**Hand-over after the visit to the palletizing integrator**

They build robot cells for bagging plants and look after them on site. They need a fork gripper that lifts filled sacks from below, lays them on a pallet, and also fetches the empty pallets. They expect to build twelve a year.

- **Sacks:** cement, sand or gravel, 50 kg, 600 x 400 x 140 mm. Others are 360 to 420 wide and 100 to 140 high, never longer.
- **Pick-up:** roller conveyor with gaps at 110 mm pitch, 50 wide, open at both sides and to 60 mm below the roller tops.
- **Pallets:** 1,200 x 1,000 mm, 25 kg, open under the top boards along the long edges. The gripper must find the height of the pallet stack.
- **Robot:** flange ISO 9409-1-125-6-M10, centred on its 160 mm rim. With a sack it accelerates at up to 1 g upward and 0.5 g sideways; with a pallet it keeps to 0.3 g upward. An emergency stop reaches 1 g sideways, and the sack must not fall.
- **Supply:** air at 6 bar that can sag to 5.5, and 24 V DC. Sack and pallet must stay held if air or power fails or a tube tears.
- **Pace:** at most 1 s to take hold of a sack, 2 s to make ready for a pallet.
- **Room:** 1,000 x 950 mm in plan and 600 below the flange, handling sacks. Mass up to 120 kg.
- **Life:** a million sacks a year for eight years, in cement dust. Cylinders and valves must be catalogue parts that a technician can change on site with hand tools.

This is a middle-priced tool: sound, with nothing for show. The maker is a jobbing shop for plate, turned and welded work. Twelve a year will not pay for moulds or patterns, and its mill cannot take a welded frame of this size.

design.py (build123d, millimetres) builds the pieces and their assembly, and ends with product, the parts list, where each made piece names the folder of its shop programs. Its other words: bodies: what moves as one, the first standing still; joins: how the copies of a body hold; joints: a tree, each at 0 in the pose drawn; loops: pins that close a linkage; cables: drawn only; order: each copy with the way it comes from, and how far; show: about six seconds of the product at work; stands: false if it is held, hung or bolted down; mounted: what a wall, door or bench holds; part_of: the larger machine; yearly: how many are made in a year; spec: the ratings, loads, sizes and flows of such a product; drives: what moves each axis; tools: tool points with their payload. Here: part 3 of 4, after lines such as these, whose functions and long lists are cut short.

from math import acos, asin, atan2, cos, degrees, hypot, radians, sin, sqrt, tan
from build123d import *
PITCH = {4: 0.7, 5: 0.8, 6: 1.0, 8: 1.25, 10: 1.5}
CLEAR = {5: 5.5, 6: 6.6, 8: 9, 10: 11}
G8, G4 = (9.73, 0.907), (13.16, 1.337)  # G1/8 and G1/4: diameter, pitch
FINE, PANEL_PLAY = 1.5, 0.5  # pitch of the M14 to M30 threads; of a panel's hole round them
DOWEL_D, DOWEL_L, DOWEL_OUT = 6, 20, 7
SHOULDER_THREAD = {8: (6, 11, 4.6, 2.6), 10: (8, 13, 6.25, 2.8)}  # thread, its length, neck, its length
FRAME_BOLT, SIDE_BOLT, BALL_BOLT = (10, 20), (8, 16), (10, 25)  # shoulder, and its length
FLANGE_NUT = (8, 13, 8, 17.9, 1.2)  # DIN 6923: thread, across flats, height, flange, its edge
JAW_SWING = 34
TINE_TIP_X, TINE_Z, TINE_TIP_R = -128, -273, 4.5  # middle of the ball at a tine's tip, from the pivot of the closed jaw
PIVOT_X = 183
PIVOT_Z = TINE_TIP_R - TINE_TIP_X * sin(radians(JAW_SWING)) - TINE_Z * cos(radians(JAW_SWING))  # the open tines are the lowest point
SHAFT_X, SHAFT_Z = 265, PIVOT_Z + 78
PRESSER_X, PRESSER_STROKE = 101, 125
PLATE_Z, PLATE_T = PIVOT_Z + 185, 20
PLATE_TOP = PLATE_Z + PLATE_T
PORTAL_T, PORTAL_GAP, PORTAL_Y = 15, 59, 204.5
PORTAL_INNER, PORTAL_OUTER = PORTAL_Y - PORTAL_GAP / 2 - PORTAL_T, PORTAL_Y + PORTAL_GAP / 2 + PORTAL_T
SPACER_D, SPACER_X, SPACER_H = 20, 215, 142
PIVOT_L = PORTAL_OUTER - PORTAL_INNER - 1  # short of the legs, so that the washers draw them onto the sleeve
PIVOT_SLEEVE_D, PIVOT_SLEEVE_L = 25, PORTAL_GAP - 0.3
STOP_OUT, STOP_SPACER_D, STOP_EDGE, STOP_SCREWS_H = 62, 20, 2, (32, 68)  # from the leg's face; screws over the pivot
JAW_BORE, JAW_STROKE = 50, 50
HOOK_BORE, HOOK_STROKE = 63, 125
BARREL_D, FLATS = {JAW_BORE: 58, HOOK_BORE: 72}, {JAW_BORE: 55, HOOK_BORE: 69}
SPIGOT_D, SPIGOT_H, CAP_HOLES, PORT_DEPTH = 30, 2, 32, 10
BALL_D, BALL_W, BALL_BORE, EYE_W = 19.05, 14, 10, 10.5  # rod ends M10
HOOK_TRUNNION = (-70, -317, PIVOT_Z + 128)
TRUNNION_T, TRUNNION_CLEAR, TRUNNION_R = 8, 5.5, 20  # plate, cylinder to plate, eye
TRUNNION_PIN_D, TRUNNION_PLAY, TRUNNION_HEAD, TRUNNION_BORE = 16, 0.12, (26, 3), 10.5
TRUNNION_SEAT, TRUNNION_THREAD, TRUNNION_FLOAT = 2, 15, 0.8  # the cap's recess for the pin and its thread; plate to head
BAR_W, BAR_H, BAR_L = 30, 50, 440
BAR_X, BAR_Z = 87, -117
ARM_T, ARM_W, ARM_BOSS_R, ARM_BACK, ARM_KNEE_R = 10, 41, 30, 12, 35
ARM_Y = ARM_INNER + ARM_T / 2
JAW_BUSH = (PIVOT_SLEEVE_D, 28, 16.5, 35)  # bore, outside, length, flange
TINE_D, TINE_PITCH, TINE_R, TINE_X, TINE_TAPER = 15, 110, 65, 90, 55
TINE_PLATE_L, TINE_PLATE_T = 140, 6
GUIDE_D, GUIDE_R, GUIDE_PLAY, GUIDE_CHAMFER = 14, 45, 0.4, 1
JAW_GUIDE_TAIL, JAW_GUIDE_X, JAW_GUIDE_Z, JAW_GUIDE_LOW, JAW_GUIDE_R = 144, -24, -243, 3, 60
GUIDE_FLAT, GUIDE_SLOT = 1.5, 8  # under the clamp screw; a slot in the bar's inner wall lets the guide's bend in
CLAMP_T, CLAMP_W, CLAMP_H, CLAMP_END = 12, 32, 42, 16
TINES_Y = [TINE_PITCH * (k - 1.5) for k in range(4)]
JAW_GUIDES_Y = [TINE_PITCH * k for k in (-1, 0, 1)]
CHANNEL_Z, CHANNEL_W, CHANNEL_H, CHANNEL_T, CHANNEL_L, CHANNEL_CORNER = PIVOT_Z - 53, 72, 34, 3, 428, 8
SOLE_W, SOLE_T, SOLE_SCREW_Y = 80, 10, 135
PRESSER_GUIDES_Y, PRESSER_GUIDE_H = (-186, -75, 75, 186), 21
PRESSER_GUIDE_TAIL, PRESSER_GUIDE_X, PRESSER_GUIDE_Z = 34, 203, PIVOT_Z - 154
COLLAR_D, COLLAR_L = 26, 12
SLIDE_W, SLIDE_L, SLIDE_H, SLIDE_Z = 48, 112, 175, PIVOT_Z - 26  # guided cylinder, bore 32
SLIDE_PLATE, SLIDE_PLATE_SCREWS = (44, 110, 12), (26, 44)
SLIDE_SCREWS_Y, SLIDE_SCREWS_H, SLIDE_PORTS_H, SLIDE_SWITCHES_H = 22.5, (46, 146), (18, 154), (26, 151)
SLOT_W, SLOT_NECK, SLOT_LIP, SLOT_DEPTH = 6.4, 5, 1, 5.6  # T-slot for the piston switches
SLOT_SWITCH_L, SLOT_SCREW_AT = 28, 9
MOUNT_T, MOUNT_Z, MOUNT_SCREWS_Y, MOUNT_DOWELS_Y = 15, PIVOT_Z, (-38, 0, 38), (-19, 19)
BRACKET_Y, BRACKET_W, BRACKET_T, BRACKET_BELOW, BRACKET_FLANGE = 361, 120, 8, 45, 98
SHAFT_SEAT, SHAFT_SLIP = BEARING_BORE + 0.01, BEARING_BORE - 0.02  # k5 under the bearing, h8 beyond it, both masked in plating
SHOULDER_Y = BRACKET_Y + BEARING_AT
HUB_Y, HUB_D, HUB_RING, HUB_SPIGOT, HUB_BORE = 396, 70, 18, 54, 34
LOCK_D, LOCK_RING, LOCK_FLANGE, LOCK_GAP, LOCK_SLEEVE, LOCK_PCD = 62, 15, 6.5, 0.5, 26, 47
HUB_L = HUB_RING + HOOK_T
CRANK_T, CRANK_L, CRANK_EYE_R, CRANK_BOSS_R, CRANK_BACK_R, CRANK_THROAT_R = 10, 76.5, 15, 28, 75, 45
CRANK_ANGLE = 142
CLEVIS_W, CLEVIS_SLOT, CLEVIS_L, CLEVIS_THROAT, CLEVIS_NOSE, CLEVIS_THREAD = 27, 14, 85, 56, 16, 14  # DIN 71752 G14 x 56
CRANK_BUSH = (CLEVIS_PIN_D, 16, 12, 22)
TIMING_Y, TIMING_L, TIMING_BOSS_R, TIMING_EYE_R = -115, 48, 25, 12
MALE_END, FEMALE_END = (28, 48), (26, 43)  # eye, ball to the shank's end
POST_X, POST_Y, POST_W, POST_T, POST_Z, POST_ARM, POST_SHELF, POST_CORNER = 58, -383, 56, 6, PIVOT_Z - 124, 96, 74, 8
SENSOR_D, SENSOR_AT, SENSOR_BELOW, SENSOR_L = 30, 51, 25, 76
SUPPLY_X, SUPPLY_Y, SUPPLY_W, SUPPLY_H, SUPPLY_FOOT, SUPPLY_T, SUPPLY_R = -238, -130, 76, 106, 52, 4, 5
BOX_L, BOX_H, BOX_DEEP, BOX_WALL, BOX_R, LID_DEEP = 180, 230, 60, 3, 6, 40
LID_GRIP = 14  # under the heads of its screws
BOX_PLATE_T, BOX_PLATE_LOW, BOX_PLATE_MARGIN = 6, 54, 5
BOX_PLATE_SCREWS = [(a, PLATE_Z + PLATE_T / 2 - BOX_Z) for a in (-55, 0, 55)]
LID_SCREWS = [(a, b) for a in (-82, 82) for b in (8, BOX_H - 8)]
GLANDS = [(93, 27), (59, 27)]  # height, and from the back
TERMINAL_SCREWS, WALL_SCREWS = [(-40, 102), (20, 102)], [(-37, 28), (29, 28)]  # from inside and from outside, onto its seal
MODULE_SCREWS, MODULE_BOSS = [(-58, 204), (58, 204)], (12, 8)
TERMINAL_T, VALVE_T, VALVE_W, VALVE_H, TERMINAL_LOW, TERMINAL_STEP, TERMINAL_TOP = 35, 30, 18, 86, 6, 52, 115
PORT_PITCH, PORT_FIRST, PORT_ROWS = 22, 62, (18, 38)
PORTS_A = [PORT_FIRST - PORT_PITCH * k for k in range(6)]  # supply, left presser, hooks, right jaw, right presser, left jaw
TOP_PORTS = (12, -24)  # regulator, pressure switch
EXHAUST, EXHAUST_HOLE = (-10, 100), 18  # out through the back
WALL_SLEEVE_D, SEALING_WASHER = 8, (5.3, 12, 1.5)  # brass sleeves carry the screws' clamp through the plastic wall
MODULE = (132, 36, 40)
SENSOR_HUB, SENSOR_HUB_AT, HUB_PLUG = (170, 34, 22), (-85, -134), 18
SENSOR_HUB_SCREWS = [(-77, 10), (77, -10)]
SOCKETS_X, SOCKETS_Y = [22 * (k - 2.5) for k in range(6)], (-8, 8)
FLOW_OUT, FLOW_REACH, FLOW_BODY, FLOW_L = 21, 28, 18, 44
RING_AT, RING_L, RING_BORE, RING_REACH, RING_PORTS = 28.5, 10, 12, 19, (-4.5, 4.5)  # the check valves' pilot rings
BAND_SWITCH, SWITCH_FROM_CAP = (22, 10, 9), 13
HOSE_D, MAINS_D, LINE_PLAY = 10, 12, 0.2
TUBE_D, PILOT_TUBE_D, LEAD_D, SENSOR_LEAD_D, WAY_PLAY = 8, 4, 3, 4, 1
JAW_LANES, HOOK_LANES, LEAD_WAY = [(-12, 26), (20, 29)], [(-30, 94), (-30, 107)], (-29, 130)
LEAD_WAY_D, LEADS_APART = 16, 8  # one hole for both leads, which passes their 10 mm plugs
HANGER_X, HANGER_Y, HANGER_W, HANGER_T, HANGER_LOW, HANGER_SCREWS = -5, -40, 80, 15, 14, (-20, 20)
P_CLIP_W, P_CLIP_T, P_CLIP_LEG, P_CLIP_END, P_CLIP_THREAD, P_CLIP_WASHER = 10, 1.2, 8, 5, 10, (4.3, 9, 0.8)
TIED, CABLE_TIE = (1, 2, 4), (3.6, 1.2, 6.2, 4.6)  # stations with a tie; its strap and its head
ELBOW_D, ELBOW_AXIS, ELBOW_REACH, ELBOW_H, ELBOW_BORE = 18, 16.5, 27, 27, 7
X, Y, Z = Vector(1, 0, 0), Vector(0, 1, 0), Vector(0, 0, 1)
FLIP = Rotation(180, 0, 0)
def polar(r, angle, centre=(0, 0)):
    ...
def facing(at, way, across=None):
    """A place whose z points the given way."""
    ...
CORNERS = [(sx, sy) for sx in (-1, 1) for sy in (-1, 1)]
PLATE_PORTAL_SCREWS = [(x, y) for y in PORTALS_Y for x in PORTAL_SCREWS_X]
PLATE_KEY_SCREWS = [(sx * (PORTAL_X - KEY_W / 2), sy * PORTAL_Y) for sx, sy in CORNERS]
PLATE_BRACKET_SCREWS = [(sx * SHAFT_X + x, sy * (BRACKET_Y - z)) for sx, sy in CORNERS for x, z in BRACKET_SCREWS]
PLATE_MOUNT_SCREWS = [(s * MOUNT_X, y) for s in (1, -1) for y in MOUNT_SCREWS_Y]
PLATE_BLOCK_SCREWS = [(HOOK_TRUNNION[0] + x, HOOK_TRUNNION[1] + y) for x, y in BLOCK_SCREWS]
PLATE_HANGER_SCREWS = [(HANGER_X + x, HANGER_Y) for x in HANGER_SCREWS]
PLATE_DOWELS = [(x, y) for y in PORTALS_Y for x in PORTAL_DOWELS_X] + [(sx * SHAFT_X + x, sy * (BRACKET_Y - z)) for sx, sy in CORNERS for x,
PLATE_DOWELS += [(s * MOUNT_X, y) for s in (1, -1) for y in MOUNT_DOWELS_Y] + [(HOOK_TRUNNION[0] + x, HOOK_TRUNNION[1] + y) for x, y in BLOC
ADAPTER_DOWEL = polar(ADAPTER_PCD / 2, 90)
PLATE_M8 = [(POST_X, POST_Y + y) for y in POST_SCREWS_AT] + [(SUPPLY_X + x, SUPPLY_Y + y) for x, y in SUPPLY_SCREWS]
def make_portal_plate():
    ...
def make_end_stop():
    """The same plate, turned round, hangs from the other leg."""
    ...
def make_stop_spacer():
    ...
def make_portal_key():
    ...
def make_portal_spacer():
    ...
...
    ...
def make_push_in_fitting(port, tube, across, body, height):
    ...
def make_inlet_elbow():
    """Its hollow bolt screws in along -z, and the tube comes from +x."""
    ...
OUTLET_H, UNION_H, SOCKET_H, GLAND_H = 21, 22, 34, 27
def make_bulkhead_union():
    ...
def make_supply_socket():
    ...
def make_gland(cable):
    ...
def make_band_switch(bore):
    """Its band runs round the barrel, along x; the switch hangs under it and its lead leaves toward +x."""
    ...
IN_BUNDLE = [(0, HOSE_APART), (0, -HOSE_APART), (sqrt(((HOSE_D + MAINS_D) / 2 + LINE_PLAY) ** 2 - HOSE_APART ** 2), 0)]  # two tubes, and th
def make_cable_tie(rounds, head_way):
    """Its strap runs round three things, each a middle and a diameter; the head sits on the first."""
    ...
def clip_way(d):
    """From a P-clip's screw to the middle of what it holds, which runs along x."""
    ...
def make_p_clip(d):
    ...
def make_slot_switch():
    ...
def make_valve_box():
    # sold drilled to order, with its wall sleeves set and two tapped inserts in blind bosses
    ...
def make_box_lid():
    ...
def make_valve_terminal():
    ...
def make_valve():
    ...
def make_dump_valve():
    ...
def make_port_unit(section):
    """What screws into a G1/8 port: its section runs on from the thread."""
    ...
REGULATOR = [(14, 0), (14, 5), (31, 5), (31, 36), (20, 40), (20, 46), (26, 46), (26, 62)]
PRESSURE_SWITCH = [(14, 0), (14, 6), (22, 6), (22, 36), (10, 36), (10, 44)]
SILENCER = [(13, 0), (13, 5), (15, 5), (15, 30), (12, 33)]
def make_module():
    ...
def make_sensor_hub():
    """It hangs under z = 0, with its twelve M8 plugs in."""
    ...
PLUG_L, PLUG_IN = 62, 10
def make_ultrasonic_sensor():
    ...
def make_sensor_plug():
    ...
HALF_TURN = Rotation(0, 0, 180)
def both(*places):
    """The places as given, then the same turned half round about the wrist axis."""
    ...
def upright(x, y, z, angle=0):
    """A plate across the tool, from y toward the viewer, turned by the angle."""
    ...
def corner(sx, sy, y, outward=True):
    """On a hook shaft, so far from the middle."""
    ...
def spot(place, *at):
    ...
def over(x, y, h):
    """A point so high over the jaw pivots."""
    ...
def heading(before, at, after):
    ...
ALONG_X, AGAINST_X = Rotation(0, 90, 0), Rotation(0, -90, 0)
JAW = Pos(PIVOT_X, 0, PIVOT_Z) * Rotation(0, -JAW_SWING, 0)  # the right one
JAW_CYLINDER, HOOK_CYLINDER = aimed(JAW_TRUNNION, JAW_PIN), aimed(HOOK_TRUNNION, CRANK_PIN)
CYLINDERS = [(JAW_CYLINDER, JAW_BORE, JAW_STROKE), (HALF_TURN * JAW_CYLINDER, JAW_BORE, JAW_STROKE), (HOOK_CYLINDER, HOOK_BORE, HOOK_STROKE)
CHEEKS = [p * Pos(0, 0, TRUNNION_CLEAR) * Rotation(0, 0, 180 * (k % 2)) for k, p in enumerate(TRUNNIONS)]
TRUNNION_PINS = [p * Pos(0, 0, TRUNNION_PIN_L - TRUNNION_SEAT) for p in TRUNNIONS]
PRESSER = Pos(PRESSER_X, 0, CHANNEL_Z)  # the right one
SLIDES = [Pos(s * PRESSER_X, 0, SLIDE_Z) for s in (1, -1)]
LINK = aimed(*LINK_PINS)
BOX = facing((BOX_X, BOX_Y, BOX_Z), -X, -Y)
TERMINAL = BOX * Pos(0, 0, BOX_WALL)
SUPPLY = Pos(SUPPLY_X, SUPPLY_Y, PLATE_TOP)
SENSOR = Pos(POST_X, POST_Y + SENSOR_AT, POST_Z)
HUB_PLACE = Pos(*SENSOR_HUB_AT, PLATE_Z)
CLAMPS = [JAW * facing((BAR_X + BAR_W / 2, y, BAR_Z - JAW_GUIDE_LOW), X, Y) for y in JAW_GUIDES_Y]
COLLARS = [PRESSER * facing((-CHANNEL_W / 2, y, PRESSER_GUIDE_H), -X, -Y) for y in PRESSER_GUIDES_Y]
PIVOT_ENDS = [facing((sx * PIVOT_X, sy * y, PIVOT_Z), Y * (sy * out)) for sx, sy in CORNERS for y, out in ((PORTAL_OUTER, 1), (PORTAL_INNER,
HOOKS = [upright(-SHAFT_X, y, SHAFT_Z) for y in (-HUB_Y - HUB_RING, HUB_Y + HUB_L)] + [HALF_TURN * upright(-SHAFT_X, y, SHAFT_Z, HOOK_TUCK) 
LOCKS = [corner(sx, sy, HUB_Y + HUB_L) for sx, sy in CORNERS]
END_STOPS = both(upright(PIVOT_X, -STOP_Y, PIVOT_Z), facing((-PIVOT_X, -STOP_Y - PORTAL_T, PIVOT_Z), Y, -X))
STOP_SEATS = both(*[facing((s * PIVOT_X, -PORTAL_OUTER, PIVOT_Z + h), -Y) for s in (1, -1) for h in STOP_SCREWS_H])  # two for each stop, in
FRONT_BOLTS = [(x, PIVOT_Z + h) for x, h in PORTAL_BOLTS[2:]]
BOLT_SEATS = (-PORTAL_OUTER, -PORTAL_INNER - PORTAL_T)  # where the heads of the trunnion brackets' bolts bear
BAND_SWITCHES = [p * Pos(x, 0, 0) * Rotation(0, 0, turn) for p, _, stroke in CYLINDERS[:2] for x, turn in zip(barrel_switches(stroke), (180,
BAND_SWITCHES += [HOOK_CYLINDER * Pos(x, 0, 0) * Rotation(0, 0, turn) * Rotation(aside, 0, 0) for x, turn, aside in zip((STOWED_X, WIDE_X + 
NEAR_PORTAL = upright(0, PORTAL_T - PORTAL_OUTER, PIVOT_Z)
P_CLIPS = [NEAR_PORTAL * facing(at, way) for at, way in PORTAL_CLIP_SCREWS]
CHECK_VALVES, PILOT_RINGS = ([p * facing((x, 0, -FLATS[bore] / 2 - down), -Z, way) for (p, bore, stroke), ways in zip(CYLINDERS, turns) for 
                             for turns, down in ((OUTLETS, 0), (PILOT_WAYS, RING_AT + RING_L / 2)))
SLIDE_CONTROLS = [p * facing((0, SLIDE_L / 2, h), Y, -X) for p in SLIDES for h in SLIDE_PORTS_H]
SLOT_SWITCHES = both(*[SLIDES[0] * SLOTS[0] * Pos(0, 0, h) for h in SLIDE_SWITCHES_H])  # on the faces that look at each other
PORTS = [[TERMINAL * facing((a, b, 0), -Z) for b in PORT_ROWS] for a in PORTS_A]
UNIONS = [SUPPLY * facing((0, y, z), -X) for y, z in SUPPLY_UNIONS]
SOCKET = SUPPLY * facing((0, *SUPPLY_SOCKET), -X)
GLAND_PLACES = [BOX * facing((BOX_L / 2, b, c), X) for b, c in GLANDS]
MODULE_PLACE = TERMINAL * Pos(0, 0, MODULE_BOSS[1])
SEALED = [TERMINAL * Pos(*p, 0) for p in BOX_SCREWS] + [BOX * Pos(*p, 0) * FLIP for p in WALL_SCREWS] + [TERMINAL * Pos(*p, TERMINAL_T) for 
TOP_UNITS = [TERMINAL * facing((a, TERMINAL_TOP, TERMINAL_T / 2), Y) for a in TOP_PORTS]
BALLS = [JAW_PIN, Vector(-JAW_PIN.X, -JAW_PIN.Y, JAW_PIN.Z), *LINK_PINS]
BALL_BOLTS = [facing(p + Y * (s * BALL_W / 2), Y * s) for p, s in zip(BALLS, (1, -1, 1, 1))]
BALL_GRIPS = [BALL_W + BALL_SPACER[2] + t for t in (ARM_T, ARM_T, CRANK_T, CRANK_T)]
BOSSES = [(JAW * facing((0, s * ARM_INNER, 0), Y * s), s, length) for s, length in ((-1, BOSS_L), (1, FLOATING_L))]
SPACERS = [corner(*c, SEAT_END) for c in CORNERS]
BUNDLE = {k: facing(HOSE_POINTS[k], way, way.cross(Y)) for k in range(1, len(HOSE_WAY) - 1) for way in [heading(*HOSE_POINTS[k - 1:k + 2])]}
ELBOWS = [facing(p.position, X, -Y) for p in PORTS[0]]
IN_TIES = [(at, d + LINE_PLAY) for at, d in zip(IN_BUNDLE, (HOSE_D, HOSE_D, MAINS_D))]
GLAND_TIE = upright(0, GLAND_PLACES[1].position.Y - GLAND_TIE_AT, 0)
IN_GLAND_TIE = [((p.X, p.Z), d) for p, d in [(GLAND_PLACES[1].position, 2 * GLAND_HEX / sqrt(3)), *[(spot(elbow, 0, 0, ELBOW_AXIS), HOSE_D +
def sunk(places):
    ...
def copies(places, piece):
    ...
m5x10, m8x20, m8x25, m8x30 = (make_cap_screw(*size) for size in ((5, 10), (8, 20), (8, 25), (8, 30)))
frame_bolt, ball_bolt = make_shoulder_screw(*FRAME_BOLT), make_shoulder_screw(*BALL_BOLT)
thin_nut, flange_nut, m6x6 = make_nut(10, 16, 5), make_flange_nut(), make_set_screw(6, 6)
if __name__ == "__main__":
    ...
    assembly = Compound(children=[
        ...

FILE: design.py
        *copies([Pos(*p, PLATE_Z - DOWEL_OUT) for p in PLATE_DOWELS] + [Pos(*ADAPTER_DOWEL, PLATE_TOP + DOWEL_OUT - DOWEL_L)], make_dowel(DOWEL_D, DOWEL_L)),  # Dowel
        *copies(both(NEAR_PORTAL, upright(0, -PORTAL_INNER, PIVOT_Z)), make_portal_plate()),  # Portal plate
        *copies(END_STOPS, make_end_stop()),  # End stop
        *copies(STOP_SEATS, make_stop_spacer()),  # Stop spacer
        *copies([p * Pos(0, 0, STOP_OUT + PORTAL_T) for p in STOP_SEATS], make_cap_screw(8, 90)),  # Stop screw
        *copies(sunk(PLATE_PORTAL_SCREWS), m8x30),  # Portal screw
        *copies([Pos(*p, PLATE_Z) for p in PLATE_KEY_SCREWS], make_portal_key()),  # Portal key
        *copies(sunk(PLATE_KEY_SCREWS), m8x25),  # Key screw
        *copies(both(*[upright(s * SPACER_X, -PORTAL_INNER - PORTAL_T, PIVOT_Z + SPACER_H) for s in (-1, 1)]), make_portal_spacer()),  # Portal spacer
        *copies(both(*[facing((s * SPACER_X, y, PIVOT_Z + SPACER_H), way) for y, way in ((-PORTAL_OUTER, -Y), (-PORTAL_INNER, Y)) for s in (-1, 1)]), frame_bolt),  # Spacer screw
        *copies(both(*CHEEKS[:2]), make_trunnion_bracket()),  # Trunnion bracket
        *copies(both(*[upright(x, y, z) for y in BOLT_SEATS for x, z in FRONT_BOLTS]), frame_bolt),  # Trunnion bolt
        *copies(both(*[facing((x, y + PORTAL_T + TRUNNION_T, z), Y) for y in BOLT_SEATS for x, z in FRONT_BOLTS]), flange_nut),  # Trunnion nut
        Pos(*HOOK_TRUNNION[:2], PLATE_Z) * make_trunnion_block(),  # Trunnion block-1
        *copies(sunk(PLATE_BLOCK_SCREWS), m8x25),  # Block screw
        *copies(CHEEKS[4:], make_hook_trunnion_plate()),  # Hook trunnion plate
        *copies([Pos(*HOOK_TRUNNION[:2], PLATE_Z) * facing(at, way) * Pos(0, 0, TRUNNION_T) for at, way in BLOCK_SIDE_SCREWS], make_shoulder_screw(*SIDE_BOLT)),  # Side screw
        *copies([p * FLIP for p in CHEEKS], make_trunnion_bush()),  # Trunnion bush
        *copies(TRUNNION_PINS, make_trunnion_pin()),  # Trunnion pin
        *copies([p * Pos(0, 0, TRUNNION_HEAD[1]) for p in TRUNNION_PINS], make_cap_screw(10, 30)),  # Trunnion screw
        *copies([facing((sx * PIVOT_X, sy * PORTAL_Y - PIVOT_L / 2, PIVOT_Z), Y) for sx, sy in CORNERS], make_pivot_pin()),  # Pivot pin
        *copies(PIVOT_ENDS, make_washer(10.5, 30, 2.5)),  # Pivot washer
        *copies([p * Pos(0, 0, 2.5) for p in PIVOT_ENDS], make_washer(10.2, 18.1, 2.2)),  # Spring washer
        *copies([p * Pos(0, 0, 4.7) for p in PIVOT_ENDS], make_cap_screw(10, 20)),  # Pivot screw
        *copies(both(JAW * Pos(BAR_X, 0, BAR_Z)), make_tine_bar()),  # Tine bar
        *copies(both(JAW * upright(0, ARM_T / 2 - ARM_Y, 0)), make_lever_arm()),  # Lever arm
        *copies(both(JAW * upright(0, ARM_T / 2 + ARM_Y, 0)), make_jaw_arm()),  # Jaw arm
        *copies(both(JAW * upright(TIE_CENTRE[0], 0, TIE_CENTRE[1])), make_tie_tube()),  # Tie tube
        *copies(both(BOSSES[0][0]), make_jaw_boss()),  # Jaw boss
        *copies(both(BOSSES[1][0]), make_floating_boss()),  # Floating boss
        *copies(both(*[JAW * facing((0, s * PORTAL_Y + end * length / 2, 0), Y * end) for _, s, length in BOSSES for end in (-1, 1)]), make_flanged_bush(*JAW_BUSH)),  # Jaw bush
        *copies(both(*[JAW * upright(0, s * PORTAL_Y + PIVOT_SLEEVE_L / 2, 0) for s in (-1, 1)]), make_pivot_sleeve()),  # Pivot sleeve
        *copies(both(*[JAW * Pos(BAR_X, s * TINE_PITCH, BAR_Z - BAR_H / 2 - TINE_PLATE_T) for s in (-1, 1)]), make_tine_plate()),  # Tine plate
        *copies(both(*[JAW * Pos(TINE_TIP_X - TINE_TIP_R, y, TINE_Z) * FLIP for y in TINES_Y]), make_tine()),  # Tine
        *copies(both(*CLAMPS), make_guide_clamp()),  # Guide clamp
        *copies(both(*[JAW * Pos(JAW_GUIDE_TAIL, y, BAR_Z - JAW_GUIDE_LOW) * HALF_TURN for y in JAW_GUIDES_Y]), make_jaw_guide()),  # Jaw guide
        *copies(both(*[p * facing((0, GUIDE_D / 2 - GUIDE_FLAT + 20, CLAMP_T / 2), Y) for p in CLAMPS]), make_cap_screw(6, 20)),  # Clamp screw
        *copies(both(*[p * facing((GUIDE_D / 2 + 10, 0, CLAMP_T / 2), X) for p in CLAMPS]), make_set_screw(6, 10)),  # Clamp set screw
        *copies(both(JAW_CYLINDER), make_round_cylinder(JAW_BORE, JAW_STROKE)),  # Jaw cylinder
        *copies(both(JAW_CYLINDER * Pos(JAW_PISTON, 0, 0) * ALONG_X), make_jaw_piston_rod()),  # Jaw piston rod
        *copies(both(JAW_CYLINDER * Pos(JAW_REACH, 0, 0) * ALONG_X), make_rod_end(male=True)),  # Jaw rod end
        *copies(both(JAW_CYLINDER * Pos(JAW_PISTON + JAW_ROD_L, 0, 0) * ALONG_X), thin_nut),  # Jaw rod nut
        *copies([Pos(p) for p in BALLS[:2]], make_rod_end_ball()),  # Jaw ball
        *copies([Pos(p) for p in BALLS[2:]], make_rod_end_ball()),  # Link ball
        *copies(BALL_BOLTS[:2], ball_bolt),  # Ball bolt
        *copies(BALL_BOLTS[2:], ball_bolt),  # Link bolt
        *copies([p * Pos(0, 0, -grip) * FLIP for p, grip in zip(BALL_BOLTS, BALL_GRIPS)], flange_nut),  # Ball nut
        *copies(both(facing((PRESSER_X + SLIDE_W / 2, 0, MOUNT_Z), X, Y)), make_presser_mount()),  # Presser mount
        *copies(sunk(PLATE_MOUNT_SCREWS), m8x30),  # Mount screw
        *copies(SLIDES, make_guided_cylinder()),  # Presser cylinder
        *copies([p * Pos(0, 0, -SLIDE_OUT) for p in SLIDES], make_guided_slide()),  # Presser slide
        *copies(both(*[SLIDES[0] * facing((-SLIDE_W / 2, y, h), -X) for y, h in SLIDE_SCREWS]), make_cap_screw(6, 60)),  # Cylinder screw
        *copies(both(PRESSER), make_presser_channel()),  # Presser channel
        *copies(both(PRESSER * Pos(0, 0, -SOLE_T)), make_presser_bar()),  # Presser bar
        *copies(both(*[PRESSER * Pos(*p, -SOLE_T) * FLIP for p in TOOLING_SCREWS]), make_sunk_screw(8, 25)),  # Tooling screw
        *copies(both(*[PRESSER * Pos(*p, CHANNEL_T) for p in SOLE_SCREWS]), make_cap_screw(6, 12)),  # Bar screw
        *copies(both(*COLLARS), make_guide_collar()),  # Guide collar
        *copies(both(*[p * facing((0, GUIDE_D / 2 + 6, COLLAR_L / 2), Y) for p in COLLARS]), m6x6),  # Collar screw
        *copies(both(*[Pos(PRESSER_GUIDE_TAIL, y, CHANNEL_Z + PRESSER_GUIDE_H) for y in PRESSER_GUIDES_Y]), make_presser_guide()),  # Presser guide
        *copies([corner(*c, BRACKET_Y, outward=False) for c in CORNERS], make_corner_bracket()),  # Corner bracket
        *copies(sunk(PLATE_BRACKET_SCREWS), m8x20),  # Bracket screw
        *copies([corner(*c, BRACKET_Y) for c in CORNERS], make_bearing_housing()),  # Bearing housing
        *copies([corner(*c, BRACKET_Y + BACK_CLIP_AT, outward=False) for c in CORNERS], make_housing_circlip()),  # Housing circlip
        *copies([corner(*c, SHOULDER_Y) for c in CORNERS], make_bearing_outer_ring()),  # Bearing outer ring
        *copies([corner(*c, SHOULDER_Y) for c in CORNERS], make_bearing_inner_ring()),  # Bearing inner ring
        *copies([corner(sx, -1, BRACKET_Y + at) for sx in (-1, 1) for at in CIRCLIPS_AT], make_circlip()),  # Circlip
        *copies([corner(s, 1, 0) for s in (-1, 1)], make_hook_shaft()),  # Hook shaft
        *copies(SPACERS, make_shaft_spacer()),  # Shaft spacer
        *copies([p * facing((0, -SHAFT_SLIP / 2 - 6, SLEEVE_TAP[2]), -Y) for p in SPACERS], m6x6),  # Spacer set screw
        *copies([corner(sx, sy, HUB_Y) if sx < 0 else corner(sx, sy, HUB_Y + HUB_L, outward=False) for sx, sy in CORNERS], make_hook_hub()),  # Hook hub
        *copies(HOOKS, make_hook()),  # Hook
        *copies(LOCKS, make_lock_sleeve()),  # Lock sleeve
        *copies(LOCKS, make_lock_flange()),  # Lock flange
        *copies([p * Pos(*at, LOCK_TOP) for p in LOCKS for at in LOCK_SCREWS], make_cap_screw(6, 20)),  # Lock screw
        upright(-SHAFT_X, HOOK_TRUNNION[1] + CRANK_T / 2, SHAFT_Z, CRANK_ANGLE) * make_crank(),  # Crank-1
        facing(CRANK_PIN + Y * (CRANK_T / 2), Y) * make_flanged_bush(*CRANK_BUSH),  # Crank bush-1
        upright(-SHAFT_X, TIMING_Y + CRANK_T / 2, SHAFT_Z, TIMING_ANGLE) * make_timing_lever(),  # Timing lever-1

        upright(SHAFT_X, TIMING_Y + CRANK_T / 2, SHAFT_Z, FOLLOWER_ANGLE) * make_follower_lever(),  # Follower lever-1
        *copies([p * Pos(0, 0, -BALL_W) * FLIP for p in BALL_BOLTS], make_ball_spacer()),  # Ball spacer
        LINK * Pos(LINK_L / 2, 0, 0) * ALONG_X * make_timing_rod(),  # Timing rod-1
        *copies([LINK * AGAINST_X, LINK * Pos(LINK_L, 0, 0) * ALONG_X], make_rod_end(male=False)),  # Link rod end
        *copies([LINK * Pos(FEMALE_END[1], 0, 0) * ALONG_X, LINK * Pos(LINK_L - FEMALE_END[1], 0, 0) * AGAINST_X], thin_nut),  # Link nut
        HOOK_CYLINDER * make_round_cylinder(HOOK_BORE, HOOK_STROKE, cushioned=True),  # Hook cylinder-1
        HOOK_CYLINDER * Pos(HOOK_PISTON, 0, 0) * ALONG_X * make_hook_piston_rod(),  # Hook piston rod-1
        HOOK_CYLINDER * Pos(HOOK_REACH, 0, 0) * make_clevis(),  # Clevis-1
        HOOK_CYLINDER * Pos(HOOK_REACH - CLEVIS_L, 0, 0) * AGAINST_X * make_nut(CLEVIS_THREAD, 21, 7),  # Clevis nut-1
        facing(CRANK_PIN + Y * (CLEVIS_W / 2), Y) * make_clevis_pin(),  # Clevis pin-1
        facing(CRANK_PIN + Y * (CLEVIS_W / 2 - CLIP_AT), -Y) * make_clip(),  # Clip-1
        *copies(CHECK_VALVES, make_banjo_valve(G4, PILOTED_HEAD)),  # Check valve
        *copies(PILOT_RINGS, make_pilot_ring()),  # Pilot ring
        *copies(SLIDE_CONTROLS, make_banjo_valve(G8, THROTTLE_HEAD, bleed=True)),  # Presser flow control
        *copies(BAND_SWITCHES[:4], make_band_switch(JAW_BORE)),  # Jaw switch
        *copies(BAND_SWITCHES[4:], make_band_switch(HOOK_BORE)),  # Hook switch
        *copies(SLOT_SWITCHES, make_slot_switch()),  # Slot switch
        *copies([p * facing((0, SLOT_DEPTH - 5, -SLOT_SCREW_AT), -Y) for p in SLOT_SWITCHES], make_set_screw(3, 5)),  # Switch screw
        *copies([BUNDLE[k] for k in TIED], make_cable_tie(IN_TIES, 135)),  # Cable tie
        GLAND_TIE * make_cable_tie(IN_GLAND_TIE, 215),  # Gland tie-1
        upright(HANGER_X, HANGER_Y + HANGER_T / 2, PIVOT_Z) * make_tube_hanger(),  # Tube hanger-1
        *copies(sunk(PLATE_HANGER_SCREWS), m8x30),  # Hanger screw
        P_CLIPS[0] * make_p_clip(TUBE_D),  # Tube clip-1
        P_CLIPS[1] * make_p_clip(SENSOR_LEAD_D),  # Lead clip-1
        *copies([p * Pos(0, 0, 2 * P_CLIP_T) for p in P_CLIPS], make_washer(*P_CLIP_WASHER)),  # Clip washer
        *copies([p * Pos(0, 0, 2 * P_CLIP_T + P_CLIP_WASHER[2]) for p in P_CLIPS], make_cap_screw(4, 10)),  # Clip screw
        HUB_PLACE * make_sensor_hub(),  # Sensor hub-1
        *copies([HUB_PLACE * Pos(*p, -SENSOR_HUB[2]) * FLIP for p in SENSOR_HUB_SCREWS], make_cap_screw(5, 35)),  # Hub screw
        facing((POST_X, POST_Y, POST_Z), Y, Z) * make_sensor_post(),  # Sensor post-1
        *copies([Pos(*p, PLATE_TOP + t) for p, t in zip(PLATE_M8, (POST_T, POST_T, SUPPLY_T, SUPPLY_T))], m8x20),  # Top screw
        SENSOR * Pos(0, 0, -SENSOR_BELOW) * make_ultrasonic_sensor(),  # Ultrasonic sensor-1
        *copies([SENSOR * FLIP, SENSOR * Pos(0, 0, POST_T)], make_nut(SENSOR_D, 36, 5)),  # Sensor nut
        SENSOR * Pos(0, 0, SENSOR_L - SENSOR_BELOW + PLUG_IN) * make_sensor_plug(),  # Sensor plug-1
        SUPPLY * make_supply_bracket(),  # Supply bracket-1
        *copies(UNIONS, make_bulkhead_union()),  # Bulkhead union
        *copies([p * Pos(0, 0, -SUPPLY_T) * FLIP for p in UNIONS], make_nut(16, 19, 2.8)),  # Union nut
        SOCKET * make_supply_socket(),  # Supply socket-1
        *copies([SOCKET * Pos(0, 0, -SUPPLY_T) * FLIP] + [p * Pos(0, 0, -BOX_WALL) * FLIP for p in GLAND_PLACES], make_nut(20, 24, 3)),  # Lock nut
        BOX * Pos(0, 0, -BOX_PLATE_T) * make_box_plate(),  # Box plate-1
        *copies([BOX * Pos(*p, 0) for p in BOX_PLATE_SCREWS], make_sunk_screw(6, 20)),  # Box plate screw
        BOX * make_valve_box(),  # Valve box-1
        *copies([BOX * Pos(*p, 0) for p in BOX_PLATE_TAPS + WALL_SCREWS], make_washer(CLEAR[5], WALL_SLEEVE_D, BOX_WALL)),  # Wall sleeve
        *copies(SEALED, make_washer(*SEALING_WASHER)),  # Sealing washer
        *copies([p * Pos(0, 0, SEALING_WASHER[2]) for p in SEALED[:6]], m5x10),  # Box screw
        BOX * Pos(0, 0, BOX_DEEP) * make_box_lid(),  # Box lid-1
        *copies([BOX * Pos(*p, BOX_DEEP + LID_GRIP) for p in LID_SCREWS], make_cap_screw(4, 25)),  # Lid screw
        GLAND_PLACES[0] * make_gland(MAINS_D),  # Supply gland-1
        GLAND_PLACES[1] * make_gland(11),  # Sensor gland-1
        TERMINAL * make_valve_terminal(),  # Valve terminal-1
        *copies([TERMINAL * Pos(a, TERMINAL_LOW + VALVE_H / 2, TERMINAL_T) for a in PORTS_A[1:]], make_valve()),  # Valve
        TERMINAL * Pos(PORTS_A[0], (TERMINAL_LOW + TERMINAL_STEP) / 2, TERMINAL_T) * make_dump_valve(),  # Dump valve-1
        *copies([p * Pos(0, 0, SEALING_WASHER[2]) for p in SEALED[6:]], make_cap_screw(5, 45)),  # Terminal screw
        TOP_UNITS[0] * make_port_unit(REGULATOR),  # Regulator-1
        TOP_UNITS[1] * make_port_unit(PRESSURE_SWITCH),  # Pressure switch-1
        TERMINAL * facing((*EXHAUST, 0), -Z) * make_port_unit(SILENCER),  # Silencer-1
        *copies(ELBOWS, make_inlet_elbow()),  # Inlet fitting
        *copies([p for pair in PORTS[1:] for p in pair], make_push_in_fitting(G8, 8, 14, 13.8, OUTLET_H)),  # Outlet fitting
        MODULE_PLACE * Pos(0, MODULE_SCREWS[0][1], 0) * make_module(),  # Fieldbus module-1
        *copies([MODULE_PLACE * Pos(*p, 6) for p in MODULE_SCREWS], make_cap_screw(5, 12)),  # Module screw
    ])


# ================================================================ tubes and cables
def run(d, finish, corners, end="frame", riding=1, radius=None, start="frame"):
    """A tube or cable along straight runs, with a bend at each corner; the last bends ride with the body that it ends on."""
    corners = [Vector(c) for c in corners]
    ways = [(b - a).normalized() for a, b in zip(corners, corners[1:])]
    points = [(start, corners[0], ways[0])]
    for k, (at, before, after) in enumerate(zip(corners[1:], ways, ways[1:]), 1):
        lead, body = (radius or 3.4 * d) * tan(radians(before.get_angle(after)) / 2), end if k >= len(ways) - riding else start
        points += [(body, at - before * lead, before), (body, at + after * lead, after)]
    points.append((end, corners[-1], ways[-1]))
    points = [p for p, q in zip(points, points[1:]) if (p[1] - q[1]).length > d] + points[-1:]
    return {"d": d, "finish": finish, "through": [[body, tuple(p), tuple(way)] for body, p, way in points]}


def loop(d, finish, start, points, end):
    """A free loop from one place's z to another's, through points, or along the z of places."""
    line = [p.position if isinstance(p, Location) else Vector(p) for p in (start, *points, end)]
    ways = [p.z_axis.direction if isinstance(p, Location) else heading(*line[k:k + 3]) for k, p in enumerate(points)]
    ways = [start.z_axis.direction, *ways, -end.z_axis.direction]
    return {"d": d, "finish": finish, "through": [["frame", tuple(p), tuple(way)] for p, way in zip(line, ways)]}


BLUE, GREY = "#2a9fd6 plastic", "dark grey rubber"
TUBE_FROM = [[spot(p, 0, 0, OUTLET_H) for p in pair] for pair in PORTS[1:]]
IN_TUBE_CLIP, IN_LEAD_CLIP = (spot(p, *clip_way(d)) for p, d in zip(P_CLIPS, (TUBE_D, SENSOR_LEAD_D)))
RISER_X = -107  # where the hooks' tubes pass under the near portal, behind the jaw's cylinder


def outlet(control, out=0):
    return spot(control, FLOW_REACH + out, 0, FLOW_OUT)


def air_tubes():
    left_presser, hooks, right_jaw, right_presser, left_jaw = TUBE_FROM
    tubes = []
    for starts, controls, leave in ((left_presser, SLIDE_CONTROLS[2:], -232), (right_presser, SLIDE_CONTROLS[:2], -30)):
        tubes += [run(TUBE_D, BLUE, [p, (leave, p.Y, p.Z), outlet(c, 28), outlet(c)]) for p, c in zip(starts, controls)]
    for p, c in zip(left_jaw, CHECK_VALVES[2:4]):
        o = outlet(c)
        tubes.append(run(TUBE_D, BLUE, [p, (o.X - 75, p.Y, p.Z), (o.X - 45, p.Y, o.Z), (o.X, p.Y, o.Z), o], "left cylinder", riding=3))
    lane = lambda p, x, h, rise, level: [p, (x, p.Y, p.Z), (x, rise, p.Z), over(x, level, h)]
    front, rear = CHECK_VALVES[:2]
    (x, h), p = JAW_LANES[0], right_jaw[0]
    tubes.append(run(TUBE_D, BLUE, [p, over(x, p.Y, h), over(x, HANGER_Y - HANGER_T, h), over(x, -95, h), outlet(rear, 25), outlet(rear)], "right cylinder"))
    (x, h), o = JAW_LANES[1], outlet(front)
    tubes.append(run(TUBE_D, BLUE, [*lane(right_jaw[1], x, h, 42, -8), (x, o.Y, o.Z), o], "right cylinder"))
    front, rear = CHECK_VALVES[4:]
    x, h = HOOK_LANES[0]
    tubes.append(run(TUBE_D, BLUE, [*lane(hooks[0], x, h, 34, -20), over(x, -115, h), over(RISER_X, -170, h), outlet(front, 40), outlet(front)], "hook cylinder"))
    (x, h), o, clip = HOOK_LANES[1], outlet(rear), IN_TUBE_CLIP
    tubes.append(run(TUBE_D, BLUE, [*lane(hooks[1], x, h, 31, -17), over(x, -115, h), over(RISER_X, -170, h - 2), over(RISER_X, clip.Y, h - 10), (RISER_X, clip.Y, clip.Z), clip, clip + X * 16,
                                    (45, o.Y + 27, clip.Z), (o.X, o.Y + 27, clip.Z), o + Y * 27, o], "hook cylinder", riding=2))
    return tubes


def pilot_tubes():
    """Each check valve is opened by the air of the other port's tube. On the hook cylinder they lie along the barrel, clear of the sensor's lead."""
    tubes = []
    for body, front, rear in zip(("right cylinder", "left cylinder", "hook cylinder"), PILOT_RINGS[::2], PILOT_RINGS[1::2]):
        for y in RING_PORTS:
            bow = [(RING_REACH + 15, 0), (RING_REACH + 15, -41 - 2 * y / 3)] if body == "hook cylinder" else []
            there, back = ([spot(ring, out, s * y, up) for out, up in [(RING_REACH, 0), *bow]] for ring, s in ((front, 1), (rear, -1)))
            tubes.append(run(PILOT_TUBE_D, BLUE, there + back[::-1], body, start=body))
    return tubes


def sensor_leads():
    front, back = [[spot(HUB_PLACE, x, y, -SENSOR_HUB[2] - HUB_PLUG) for x in SOCKETS_X] for y in SOCKETS_Y]
    lead = lambda k, out=0: spot(BAND_SWITCHES[k], BAND_SWITCH[0] / 2 + out, 0, -BARREL_D[JAW_BORE if k < 4 else HOOK_BORE] / 2 - 6)
    leads = []
    for p, k, y, h in zip(front[4:], (0, 1), (-152, -144), (116, 121)):
        o = lead(k, 12)
        leads.append(run(LEAD_D, GREY, [p, over(p.X, p.Y, h), over(o.X, y, h), (o.X, y, o.Z), o, lead(k)], "right cylinder", riding=2))
    for p, k, side in zip(back[4:], (2, 3), (-1, 1)):
        o, x, h = lead(k, 12), LEAD_WAY[0] + side * LEADS_APART / 2, LEAD_WAY[1]
        leads.append(run(LEAD_D, GREY, [p, over(p.X, p.Y, h), over(x, -80, h), over(x, HANGER_Y, h), over(x, 0, h), over(o.X, 151, h), (o.X, 151, o.Z), o, lead(k)], "left cylinder", riding=2))
    p, o, h = front[2], lead(4, 14), 114
    leads.append(run(LEAD_D, GREY, [p, over(p.X, p.Y, h), over(p.X, -254, h), over(o.X - 20, -254, h - 6), over(o.X, -274, h - 10), (o.X, -295, o.Z), o, lead(4)], "hook cylinder", riding=4))
    p = front[3]
    leads.append(run(LEAD_D, GREY, [p, over(p.X, p.Y, h), over(p.X, -244, h), over(-10, -244, h - 4), over(15, -262, h + 12), lead(6, 30), lead(6)], "hook cylinder", riding=2))
    p, h = front[0], 98
    leads.append(run(LEAD_D, GREY, [p, over(p.X, p.Y, h), over(-125, -170, h), over(-125, -268, h), over(15, -268, h), lead(5, 25), lead(5)], "hook cylinder", riding=2))
    for p, switch, y, h in zip(back[3::-1], SLOT_SWITCHES, (-92, -84, -76, -68), (116, 122, 116, 125)):
        o = spot(switch, 0, -11, 0)
        down = [over(o.X, -24, h), (o.X, -24, o.Z)] if PIVOT_Z + h - o.Z > 30 else []
        leads.append(run(LEAD_D, GREY, [p, over(p.X, p.Y, h), over(p.X, y, h), over(o.X, y, h), *down, o, switch.position]))
    p, clip, top = front[1], IN_LEAD_CLIP, spot(SENSOR, 0, 0, SENSOR_L - SENSOR_BELOW + PLUG_L)
    coil = [over(top.X - 8 + a / 60, *polar(31, -a, (top.Y - 4, 28))) for a in range(0, 361, 45)]  # spare length, in one turn
    leads.append(run(SENSOR_LEAD_D, GREY, [p, over(p.X, p.Y, 118), over(p.X, clip.Y, 118), clip - X * 60, clip + X * 25, over(25, clip.Y - 4, 85), over(top.X - 8, top.Y + 39, 68), *coil, top + Z * 12, top], radius=13))
    return leads


def box_cables():
    on_box = lambda *points: [spot(BOX, *p) for p in points]
    module, gland = MODULE_SCREWS[0][1] - MODULE[1] / 2, BOX_L / 2 - 8
    inside = [run(6, "black rubber", on_box((gland, b, c), (a, b, c), (a, 120, c), (a - 14, 160, c), (a - 14, module, c))) for (b, c), a in zip(GLANDS, (62, 54))]
    inside.append(run(6, "black rubber", on_box((-8, module, 30), (-8, TERMINAL_TOP, 30))))
    inside.append(run(4, GREY, on_box((TOP_PORTS[1], module, BOX_WALL + TERMINAL_T / 2), (TOP_PORTS[1], TERMINAL_TOP + 44, BOX_WALL + TERMINAL_T / 2))))
    return inside


def supply_lines():
    lines = []
    for union, elbow, at in zip(UNIONS, ELBOWS, IN_BUNDLE):
        inlet, tied = (elbow * facing((x, 0, ELBOW_AXIS), way) for x, way in ((ELBOW_REACH, X), (elbow.position.Y - GLAND_TIE.position.Y, -X)))
        lines.append(loop(HOSE_D, BLUE, union * Pos(0, 0, UNION_H), [p * Pos(*at) for p in BUNDLE.values()] + [tied], inlet))
    lines.append(loop(MAINS_D, "black rubber", SOCKET * Pos(0, 0, SOCKET_H), [BUNDLE[k] * Pos(*IN_BUNDLE[2]) for k in range(1, 5)] + [over(-346, -76, 99)], GLAND_PLACES[0] * Pos(0, 0, GLAND_H)))
    lines.append(loop(11, "light grey rubber", GLAND_PLACES[1] * Pos(0, 0, GLAND_H), [over(-298, -80, 90), over(-272, -125, 122), over(-228, -138, 152)], HUB_PLACE * facing((-SENSOR_HUB[0] / 2, 0, -SENSOR_HUB[2] / 2), -X)))
    return lines


# ================================================================ product
def n(name, first, last=None):
    """The names of copies first to last."""
    return [f"{name}-{k}" for k in range(first, (last or first) + 1)]


def share(name, k, each=1):
    """The k-th set of so many copies, counted from 0."""
    return n(name, k * each + 1, (k + 1) * each)


def shares(k, sets):
    return [copy for name, each in sets.items() for copy in share(name, k, each)]


def put(names, way=None, travel=40):
    return {"put": names, "from": tuple(way), "travel": travel} if way else {"put": names}


def steer(names, *moves):
    return {"put": names, "path": [tuple(move) for move in moves]}


def made(name, material, finish):
    return {name: {"folder": name.lower().replace(" ", "_"), "material": material, "finish": finish}}


def thread(male, d, pitch, start, end):
    return {"male": male, "d": d, "pitch": pitch, "from": tuple(start), "to": tuple(end)}


def port(size, at, way, depth):
    """A tapped hole in a face that looks the given way."""
    return thread(False, *size, Vector(at), Vector(at) - way * depth)


def stud(size, length, start=0):
    return thread(True, *size, (0, 0, start), (0, 0, start - length))


def bought(name, material, finish, grams, *threads):
    return {"bought": name, "material": material, "finish": finish, "grams": grams, **({"threads": list(threads)} if threads else {})}


def shoulder_screw(d, length, grams):
    size, thread_l, _, neck_l = SHOULDER_THREAD[d]
    return bought(f"fitted shoulder screw ISO 7379, {d} f9 x {length}, M{size}, 12.9", "alloy steel 12.9", "blackened steel", grams, stud((size, PITCH[size]), thread_l - neck_l, -length - neck_l))


def cylinder_threads(bore, stroke):
    flat = FLATS[bore] / 2
    return [port(size, X * x + way * at, way, depth) for x in barrel_ports(stroke)
            for way, size, at, depth in [(Y * s, M10, flat - TRUNNION_SEAT, TRUNNION_THREAD - TRUNNION_SEAT) for s in (1, -1)] + [(-Z, G4, flat, PORT_DEPTH)]]


M5, M6, M8, M10 = ((d, PITCH[d]) for d in (5, 6, 8, 10))
M14, M16, M20, M30 = ((d, FINE) for d in (14, 16, 20, 30))
ALUMINIUM, STAINLESS, STEEL, STRONG_STEEL = ("aluminium 6061-T6", "aluminium"), ("stainless steel 304", "stainless steel"), ("mild steel S235", "zinc steel"), ("structural steel S355", "zinc steel")
JAW_CYLINDER_NAME = "round air cylinder 50 x 50, front trunnion, magnetic piston, rubber bumpers, 1178 N at 6 bar"
HOOK_CYLINDER_NAME = "round air cylinder 63 x 125, front trunnion, rod end M14 x 1.5, magnetic piston, adjustable air cushions of 8 J at both ends, 1870 N at 6 bar"
SLIDE_NAME = "guided air cylinder 32 x 125, plain bushes, magnetic piston, 483 N at 6 bar"
MALE_NAME, FEMALE_NAME = "rod end M10, male, right-hand, bore 10, 14 kN", "female rod end M10, right-hand, bore 10, 14 kN"
LOCK_NAME = "keyless locking assembly 25 x 34, six M6, 250 N m"
BEARING_NAME = "self-aligning ball bearing 2205-2RS, 25 x 52 x 18, sealed, tilts 1.5 degrees"
CHECK_NAME = "pilot-operated check valve with meter-out throttle and bleed button, G1/4 banjo, 8 mm tube, 4 mm pilot tubes, 10 bar"
TERMINAL_NAME = "valve terminal for a cabinet wall, coils 24 V DC 1 W: soft-start and dump valve, three 5/3 exhaust-centre and two 5/3 closed-centre valves, regulator, sealed rear face"
BOX_NAME = "enclosure 230 x 180 x 100, polycarbonate, IP65, with lid, gasket and brass compression sleeves"

PIECES = {}
for names, stock in ((("Top plate", "Wrist adapter", "Portal plate", "Portal key", "Trunnion block", "Presser mount", "Presser bar", "Tube hanger", "Box plate", "End stop", "Stop spacer"), ALUMINIUM),
                     (("Portal spacer", "Trunnion pin", "Pivot pin", "Pivot sleeve", "Tine bar", "Lever arm", "Jaw arm", "Tie tube", "Jaw boss", "Floating boss", "Tine plate", "Tine", "Guide clamp", "Jaw guide", "Presser channel", "Guide collar",
                       "Presser guide", "Bearing housing", "Shaft spacer", "Timing rod", "Supply bracket"), STAINLESS),
                     (("Hook shaft", "Crank", "Timing lever", "Follower lever", "Hook", "Hook hub", "Sensor post"), STRONG_STEEL),
                     (("Trunnion bracket", "Hook trunnion plate", "Corner bracket"), STEEL), (("Trunnion bush",), ("phosphor bronze", "bronze")), (("Ball spacer",), ("alloy steel 42CrMo4", "zinc steel"))):
    for name in names:
        PIECES |= made(name, *stock)
# Screws are class 8.8 and go in with medium threadlocker, except under a toothed nut or over a spring washer.
#   Those in and on the box have a nylon locking patch in its place, since threadlocker crazes polycarbonate.
#   Shoulder screws M8 take 16 N m (11 kN: 215 MPa under a ball, 85 on its lever), M6 take 7; pivot screws 35 N m (19 kN: 100 MPa under the sleeve).
for standard, names in {"ISO4762 M10x35": ["Adapter screw"], "ISO4762 M10x30": ["Trunnion screw"], "ISO4762 M10x20": ["Pivot screw"],
                        "ISO4762 M8x90": ["Stop screw"], "ISO4762 M8x30": ["Portal screw", "Mount screw", "Hanger screw"], "ISO4762 M8x25": ["Key screw", "Block screw"], "ISO4762 M8x20": ["Bracket screw", "Top screw"],
                        "ISO4762 M6x60": ["Cylinder screw"], "ISO4762 M6x20": ["Clamp screw"], "ISO4762 M6x12": ["Bar screw"], "ISO4762 M5x45": ["Terminal screw"], "ISO4762 M5x35": ["Hub screw"], "ISO4762 M5x12": ["Module screw"],
                        "ISO4762 M5x10": ["Box screw"], "ISO4762 M4x25": ["Lid screw"], "ISO4762 M4x10": ["Clip screw"], "ISO7089 M4": ["Clip washer"],
                        "ISO10642 M8x25": ["Tooling screw"], "ISO10642 M6x20": ["Box plate screw"], "ISO4026 M6x10": ["Clamp set screw"], "ISO4026 M6x6": ["Collar screw", "Spacer set screw"],
                        "ISO4026 M3x5": ["Switch screw"], "ISO4035 M10": ["Jaw rod nut", "Link nut"], "ISO4035 M14x1.5": ["Clevis nut"]}.items():
    PIECES |= {name: {"bought": standard, "finish": "zinc steel"} for name in names}
PIECES |= {name: {"bought": standard} for name, standard in {"Dowel": "ISO2338 6x20", "Wrist dowel": "ISO2338 10x24", "Clip": "DIN6799 12"}.items()}
PIECES |= {name: shoulder_screw(*FRAME_BOLT, 26.6) for name in ("Spacer screw", "Trunnion bolt")} | {name: shoulder_screw(*BALL_BOLT, 29.7) for name in ("Ball bolt", "Link bolt")}
PIECES |= {name: bought("serrated flange nut M8, class 8, zinc plated, DIN 6923", "steel, class 8", "zinc steel", 7.9, port(M8, (0, 0, 0), -Z, FLANGE_NUT[2])) for name in ("Trunnion nut", "Ball nut")}
PIECES |= {
    "Side screw": shoulder_screw(*SIDE_BOLT, 13.5),
    "Wrist screw": {"bought": "ISO4762 M10x25", "hosted": True},
    "Lock screw": {"bought": "ISO4762 M6x20", "finish": "blackened steel"},
    "Pivot washer": bought("large washer ISO7093 M10, 30 x 2.5", "steel", "zinc steel", 12),
    "Spring washer": bought("spring lock washer M10, DIN 127 B, 10.2 x 18.1 x 2.2", "spring steel", "zinc steel", 2.5),
    "Sealing washer": bought("sealing washer M5, 5.3 x 12 x 1.5, stainless steel with a bonded EPDM lip", "stainless steel", "stainless steel", 1),
    "Bearing outer ring": bought(BEARING_NAME, "bearing steel", "steel", 90),
    "Bearing inner ring": bought(BEARING_NAME, "bearing steel", "steel", 70),
    "Circlip": {**bought("bore circlip DIN 472 52 x 2, groove 55 x 2.15", "spring steel", "blackened spring steel", 8.8), "flexible": True},
    "Housing circlip": {**bought("shaft circlip DIN 471 60 x 2, groove 57 x 2.15", "spring steel", "blackened spring steel", 13.3), "flexible": True},
    "Jaw bush": bought("flanged composite bush 25 x 28 x 16.5, flange 35", "mild steel strip with sintered bronze and PTFE lining", "tin-plated steel", 19.4),
    "Crank bush": bought("flanged composite bush 14 x 16 x 12, flange 22", "mild steel strip with sintered bronze and PTFE lining", "tin-plated steel", 6),
    "Jaw cylinder": bought(JAW_CYLINDER_NAME, "aluminium", "aluminium", 650, *cylinder_threads(JAW_BORE, JAW_STROKE)),
    "Jaw piston rod": bought(JAW_CYLINDER_NAME, "steel", "chrome", 380, port(M10, (0, 0, JAW_ROD_L), Z, 20)),
    "Hook cylinder": bought(HOOK_CYLINDER_NAME, "aluminium", "aluminium", 1150, *cylinder_threads(HOOK_BORE, HOOK_STROKE)),
    "Hook piston rod": bought(HOOK_CYLINDER_NAME, "steel", "chrome", 800, stud(M14, HOOK_ROD_THREAD, HOOK_ROD_L)),
    "Presser cylinder": bought(SLIDE_NAME, "aluminium", "aluminium", 1900, *[port(G8, (0, SLIDE_L / 2, h), Y, SLIDE_PORT_DEPTH) for h in SLIDE_PORTS_H]),
    "Presser slide": bought(SLIDE_NAME, "steel", "chrome", 1600, *[port(M8, (*p, 0), -Z, SLIDE_PLATE[2]) for p in TOOLING_SCREWS]),
    "Jaw rod end": bought(MALE_NAME, "zinc steel", "zinc steel", 37, stud(M10, 29, 29 - MALE_END[1])),
    "Jaw ball": bought(MALE_NAME, "bearing steel", "chrome", 17),
    "Link rod end": bought(FEMALE_NAME, "zinc steel", "zinc steel", 55, port(M10, (0, 0, -FEMALE_END[1]), -Z, 20)),
    "Link ball": bought(FEMALE_NAME, "bearing steel", "chrome", 17),
    "Clevis": bought("clevis DIN 71752 G14 x 56, M14 x 1.5", "steel", "zinc steel", 260, port(M14, (-CLEVIS_L, 0, 0), -X, CLEVIS_L - CLEVIS_THROAT)),
    "Clevis pin": bought("headed pin 14 x 31, grooved for a retaining clip", "hardened steel", "zinc steel", 44),
    "Lock sleeve": bought(LOCK_NAME, "steel", "#5d5659 steel", 290, *[port(M6, (*p, LOCK_RING), Z, LOCK_RING) for p in LOCK_SCREWS]),
    "Lock flange": bought(LOCK_NAME, "steel", "#8a8588 steel", 170),
    "Check valve": bought(CHECK_NAME, "brass and PBT", "light grey plastic", 45, stud(G4, 6)),
    "Pilot ring": bought(CHECK_NAME, "PBT", "light grey plastic", 6),
    "Presser flow control": bought("one-way flow control with bleed button, G1/8 banjo, 8 mm tube, meter-out", "brass and PBT", "light grey plastic", 30, stud(G8, 6)),
    "Jaw switch": bought("magnetic piston switch PNP 24 V with clamp band for a 50 mm cylinder", "stainless steel and PA6", "stainless steel", 20),
    "Hook switch": bought("magnetic piston switch PNP 24 V with clamp band for a 63 mm cylinder", "stainless steel and PA6", "stainless steel", 22),
    "Slot switch": bought("magnetic piston switch PNP 24 V for a T-slot", "PA6", "black plastic", 1.5, port((3, 0.5), (0, 0, -SLOT_SCREW_AT), -Y, SLOT_DEPTH - 0.3)),
    "Cable tie": {**bought("cable tie 3.6 x 140, nylon, 180 N", "PA66", "white plastic", 0.7), "flexible": True},
    "Gland tie": {**bought("cable tie 3.6 x 200, nylon, 180 N", "PA66", "black plastic", 1), "flexible": True},
    "Tube clip": {**bought("nylon P-clip 8 mm, 10 wide, M4, black", "PA6", "black plastic", 0.75), "flexible": True},
    "Lead clip": {**bought("nylon P-clip 4 mm, 10 wide, M4, black", "PA6", "black plastic", 0.5), "flexible": True},
    "Sensor hub": bought("sensor distribution box, twelve M8 sockets with plugs, 24 V, IP67", "PBT", "black plastic", 220),
    "Ultrasonic sensor": bought("ultrasonic sensor M30 x 1.5, 24 V 1 W, 2 m", "PBT", "#14244d plastic", 75, stud(M30, SENSOR_L - 17, SENSOR_L - 16), stud((12, 1), PLUG_IN, SENSOR_L + 2 * PLUG_IN)),
    "Sensor nut": bought("panel nut M30 x 1.5", "PA6", "black plastic", 3, port(M30, (0, 0, 5), Z, 5)),
    "Sensor plug": bought("sensor plug M12, 4 poles, straight", "TPU", "black plastic", 15, port((12, 1), (0, 0, 0), -Z, PLUG_IN)),
    "Bulkhead union": bought("push-in bulkhead union M16 x 1.5, 10 mm tube, 10 bar", "brass and PBT", "black plastic", 30, stud(M16, 12)),
    "Supply socket": bought("circular bulkhead connector M20 x 1.5, 12 poles, 24 V 8 A, with plug", "PA6", "black plastic", 60, stud(M20, 10)),
    "Union nut": bought("hex lock nut M16x1.5, 19 across flats, 2.8 high", "brass", "nickel", 3.1, port(M16, (0, 0, 2.8), Z, 2.8)),
    "Lock nut": bought("hex lock nut M20x1.5, 24 across flats, 3 high", "brass", "nickel", 5, port(M20, (0, 0, 3), Z, 3)),
    "Valve box": bought(BOX_NAME, "PC", "light grey plastic", 400, *[port((4, PITCH[4]), (*p, BOX_DEEP), Z, 14) for p in LID_SCREWS], *[port(M5, (*p, BOX_WALL + MODULE_BOSS[1]), Z, MODULE_BOSS[1]) for p in MODULE_SCREWS]),
    "Wall sleeve": bought(BOX_NAME, "brass", "brass", 0.7),
    "Box lid": bought("enclosure lid 230 x 180 x 40 with foamed gasket", "PC", "light grey plastic", 270),
    "Supply gland": bought("cable gland M20 x 1.5, cable 7 to 13 mm, nylon, IP68", "PA6", "light grey plastic", 13, stud(M20, 8)),
    "Sensor gland": bought("cable gland M20 x 1.5, cable 7 to 13 mm, nylon, IP68", "PA6", "light grey plastic", 13, stud(M20, 8)),
    "Valve terminal": bought(TERMINAL_NAME, "aluminium", "aluminium", 800, *[port(G4 if a == PORTS_A[0] else G8, (a, b, 0), -Z, PORT_DEPTH) for a in PORTS_A for b in PORT_ROWS],
                             *[port(G8, (a, TERMINAL_TOP, TERMINAL_T / 2), Y, PORT_DEPTH) for a in TOP_PORTS], port(G8, (*EXHAUST, 0), -Z, PORT_DEPTH), *[port(M5, (*p, 0), -Z, PORT_DEPTH) for p in WALL_SCREWS]),
    "Valve": bought(TERMINAL_NAME, "aluminium and PA6", "dark grey plastic", 90),
    "Dump valve": bought(TERMINAL_NAME, "aluminium and PA6", "dark grey plastic", 85),
    "Regulator": bought(TERMINAL_NAME, "aluminium", "dark grey plastic", 80, stud(G8, 7)),
    "Pressure switch": bought("pressure switch G1/8, 24 V, set to 5.5 bar", "brass", "nickel", 55, stud(G8, 7)),
    "Silencer": bought("exhaust silencer G1/8, sintered bronze", "sintered bronze", "bronze", 15, stud(G8, 7)),
    "Inlet fitting": bought("push-in banjo elbow G1/4 with hexagon socket, 10 mm tube, 10 bar", "brass", "nickel", 36, stud(G4, 6)),
    "Outlet fitting": bought("push-in pneumatic fitting G1/8, 8 mm tube, straight, 10 bar", "brass", "nickel", 16, stud(G8, 6)),
    "Fieldbus module": bought("fieldbus module 24 V 3 W, 16 inputs, 16 outputs of 0.5 A", "PA6", "dark grey plastic", 190),
}

SIDES = (("right", 1), ("left", -1))  # the right jaw's cylinder is at the near end, the left one's at the far end
JAW_SET = {"Tine bar": 1, "Lever arm": 1, "Jaw arm": 1, "Tie tube": 1, "Jaw boss": 1, "Floating boss": 1, "Jaw bush": 4, "Tine plate": 2, "Tine": 4, "Guide clamp": 3, "Jaw guide": 3, "Clamp screw": 3, "Clamp set screw": 3,
           "Jaw ball": 1, "Ball spacer": 1, "Ball bolt": 1, "Ball nut": 1}
CYLINDER_SET = {"Trunnion pin": 2, "Trunnion screw": 2, "Check valve": 2, "Pilot ring": 2}
PRESSER_SET = {"Presser slide": 1, "Presser channel": 1, "Presser bar": 1, "Tooling screw": 4, "Bar screw": 2, "Guide collar": 4, "Collar screw": 4, "Presser guide": 4}
SHAFT_SET = {"Hook shaft": 1, "Bearing inner ring": 2, "Shaft spacer": 2, "Spacer set screw": 2, "Hook hub": 2, "Hook": 2, "Lock sleeve": 2, "Lock flange": 2, "Lock screw": 12, "Link ball": 1, "Link bolt": 1}
LEVERS, SWITCHES = ["Timing lever-1", "Follower lever-1"], [n("Jaw switch", 1, 2), n("Jaw switch", 3, 4), n("Hook switch", 1, 3)]

# The cylinders' own bumpers end every stroke, and the rods' threads set where. The hooks arrive with 3 J, which their cylinder's air cushions take first.
BODIES, JOINTS, LOOPS, DRIVES, JOINS = {"frame": ["Top plate-1"]}, [], [], [], []

for k, (side, s) in enumerate(SIDES):
    trunnion, way = CYLINDERS[k][0].position, CYLINDERS[k][0].x_axis.direction
    BODIES |= {f"{side} jaw": shares(k, JAW_SET), f"{side} cylinder": shares(k, {"Jaw cylinder": 1} | CYLINDER_SET) + SWITCHES[k], f"{side} rod": shares(k, {"Jaw piston rod": 1, "Jaw rod end": 1, "Jaw rod nut": 1}), f"{side} presser": shares(k, PRESSER_SET)}
    JOINTS += [{"name": f"{side} jaw", "type": "hinge", "on": "frame", "moves": f"{side} jaw", "at": (s * PIVOT_X, 0, PIVOT_Z), "axis": (0, s, 0), "range": (0, JAW_SWING)},
               {"name": f"{side} trunnion", "type": "hinge", "on": "frame", "moves": f"{side} cylinder", "at": tuple(trunnion), "axis": (0, 1, 0)},
               {"name": f"{side} stroke", "type": "slide", "on": f"{side} cylinder", "moves": f"{side} rod", "at": tuple(trunnion), "axis": tuple(way), "range": (0, JAW_STROKE)},
               {"name": f"{side} presser", "type": "slide", "on": "frame", "moves": f"{side} presser", "at": (s * PRESSER_X, 0, SLIDE_Z), "axis": (0, 0, -1), "range": (0, PRESSER_STROKE)}]
    LOOPS.append({"between": [f"{side} rod", f"{side} jaw"], "type": "ball", "at": tuple(BALLS[k]), "axis": (0, 1, 0)})
    # A presser gives 240 N down and 180 up at its regulator's 3 bar, and 480 at 6 bar.
    DRIVES += [{"joint": f"{side} jaw", "by": shares(k, {"Jaw cylinder": 1, "Jaw piston rod": 1}), "rated": 80, "peak": 96, "speed": 115},
               {"joint": f"{side} presser", "by": shares(k, {"Presser cylinder": 1, "Presser slide": 1}), "rated": 180, "peak": 480, "speed": 400}]
    bar, tube, channel, arms = f"Tine bar-{k + 1}", f"Tie tube-{k + 1}", f"Presser channel-{k + 1}", shares(k, {"Lever arm": 1, "Jaw arm": 1})
    bosses = shares(k, {"Jaw boss": 1, "Floating boss": 1})
    # TIG throughout: fillets of 2 on the tie tube and 3 on the rest, and a plug weld, ground flush, on each tine's end. With that ground out, a bent tine can be pressed out.
    #   A tine bends most where it leaves its plate, and has no seam there. Its press fit keeps it from rocking on the plug weld in the bar's thin wall.
    #   The jaw's whole torque passes the lever arm's seam on the bar: it is welded through at the bevel, then all round with a fillet of 4, and its toes are ground smooth.
    JOINS += [[arm, other, "weld"] for arm, boss in zip(arms, bosses) for other in (bar, tube, boss)] + [[bush, bosses[j // 2], "press"] for j, bush in enumerate(share("Jaw bush", k, 4))]
    JOINS += [[piece, bar, "weld"] for piece in shares(k, {"Tine plate": 2, "Tine": 4, "Guide clamp": 3})] + [[collar, channel, "weld"] for collar in share("Guide collar", k, 4)]
    JOINS += [[tine, seat, "press"] for j, tine in enumerate(share("Tine", k, 4)) for seat in (share("Tine plate", k, 2)[j // 2], bar)]
    JOINS += [[LEVERS[k], f"Hook shaft-{k + 1}", "weld"]]
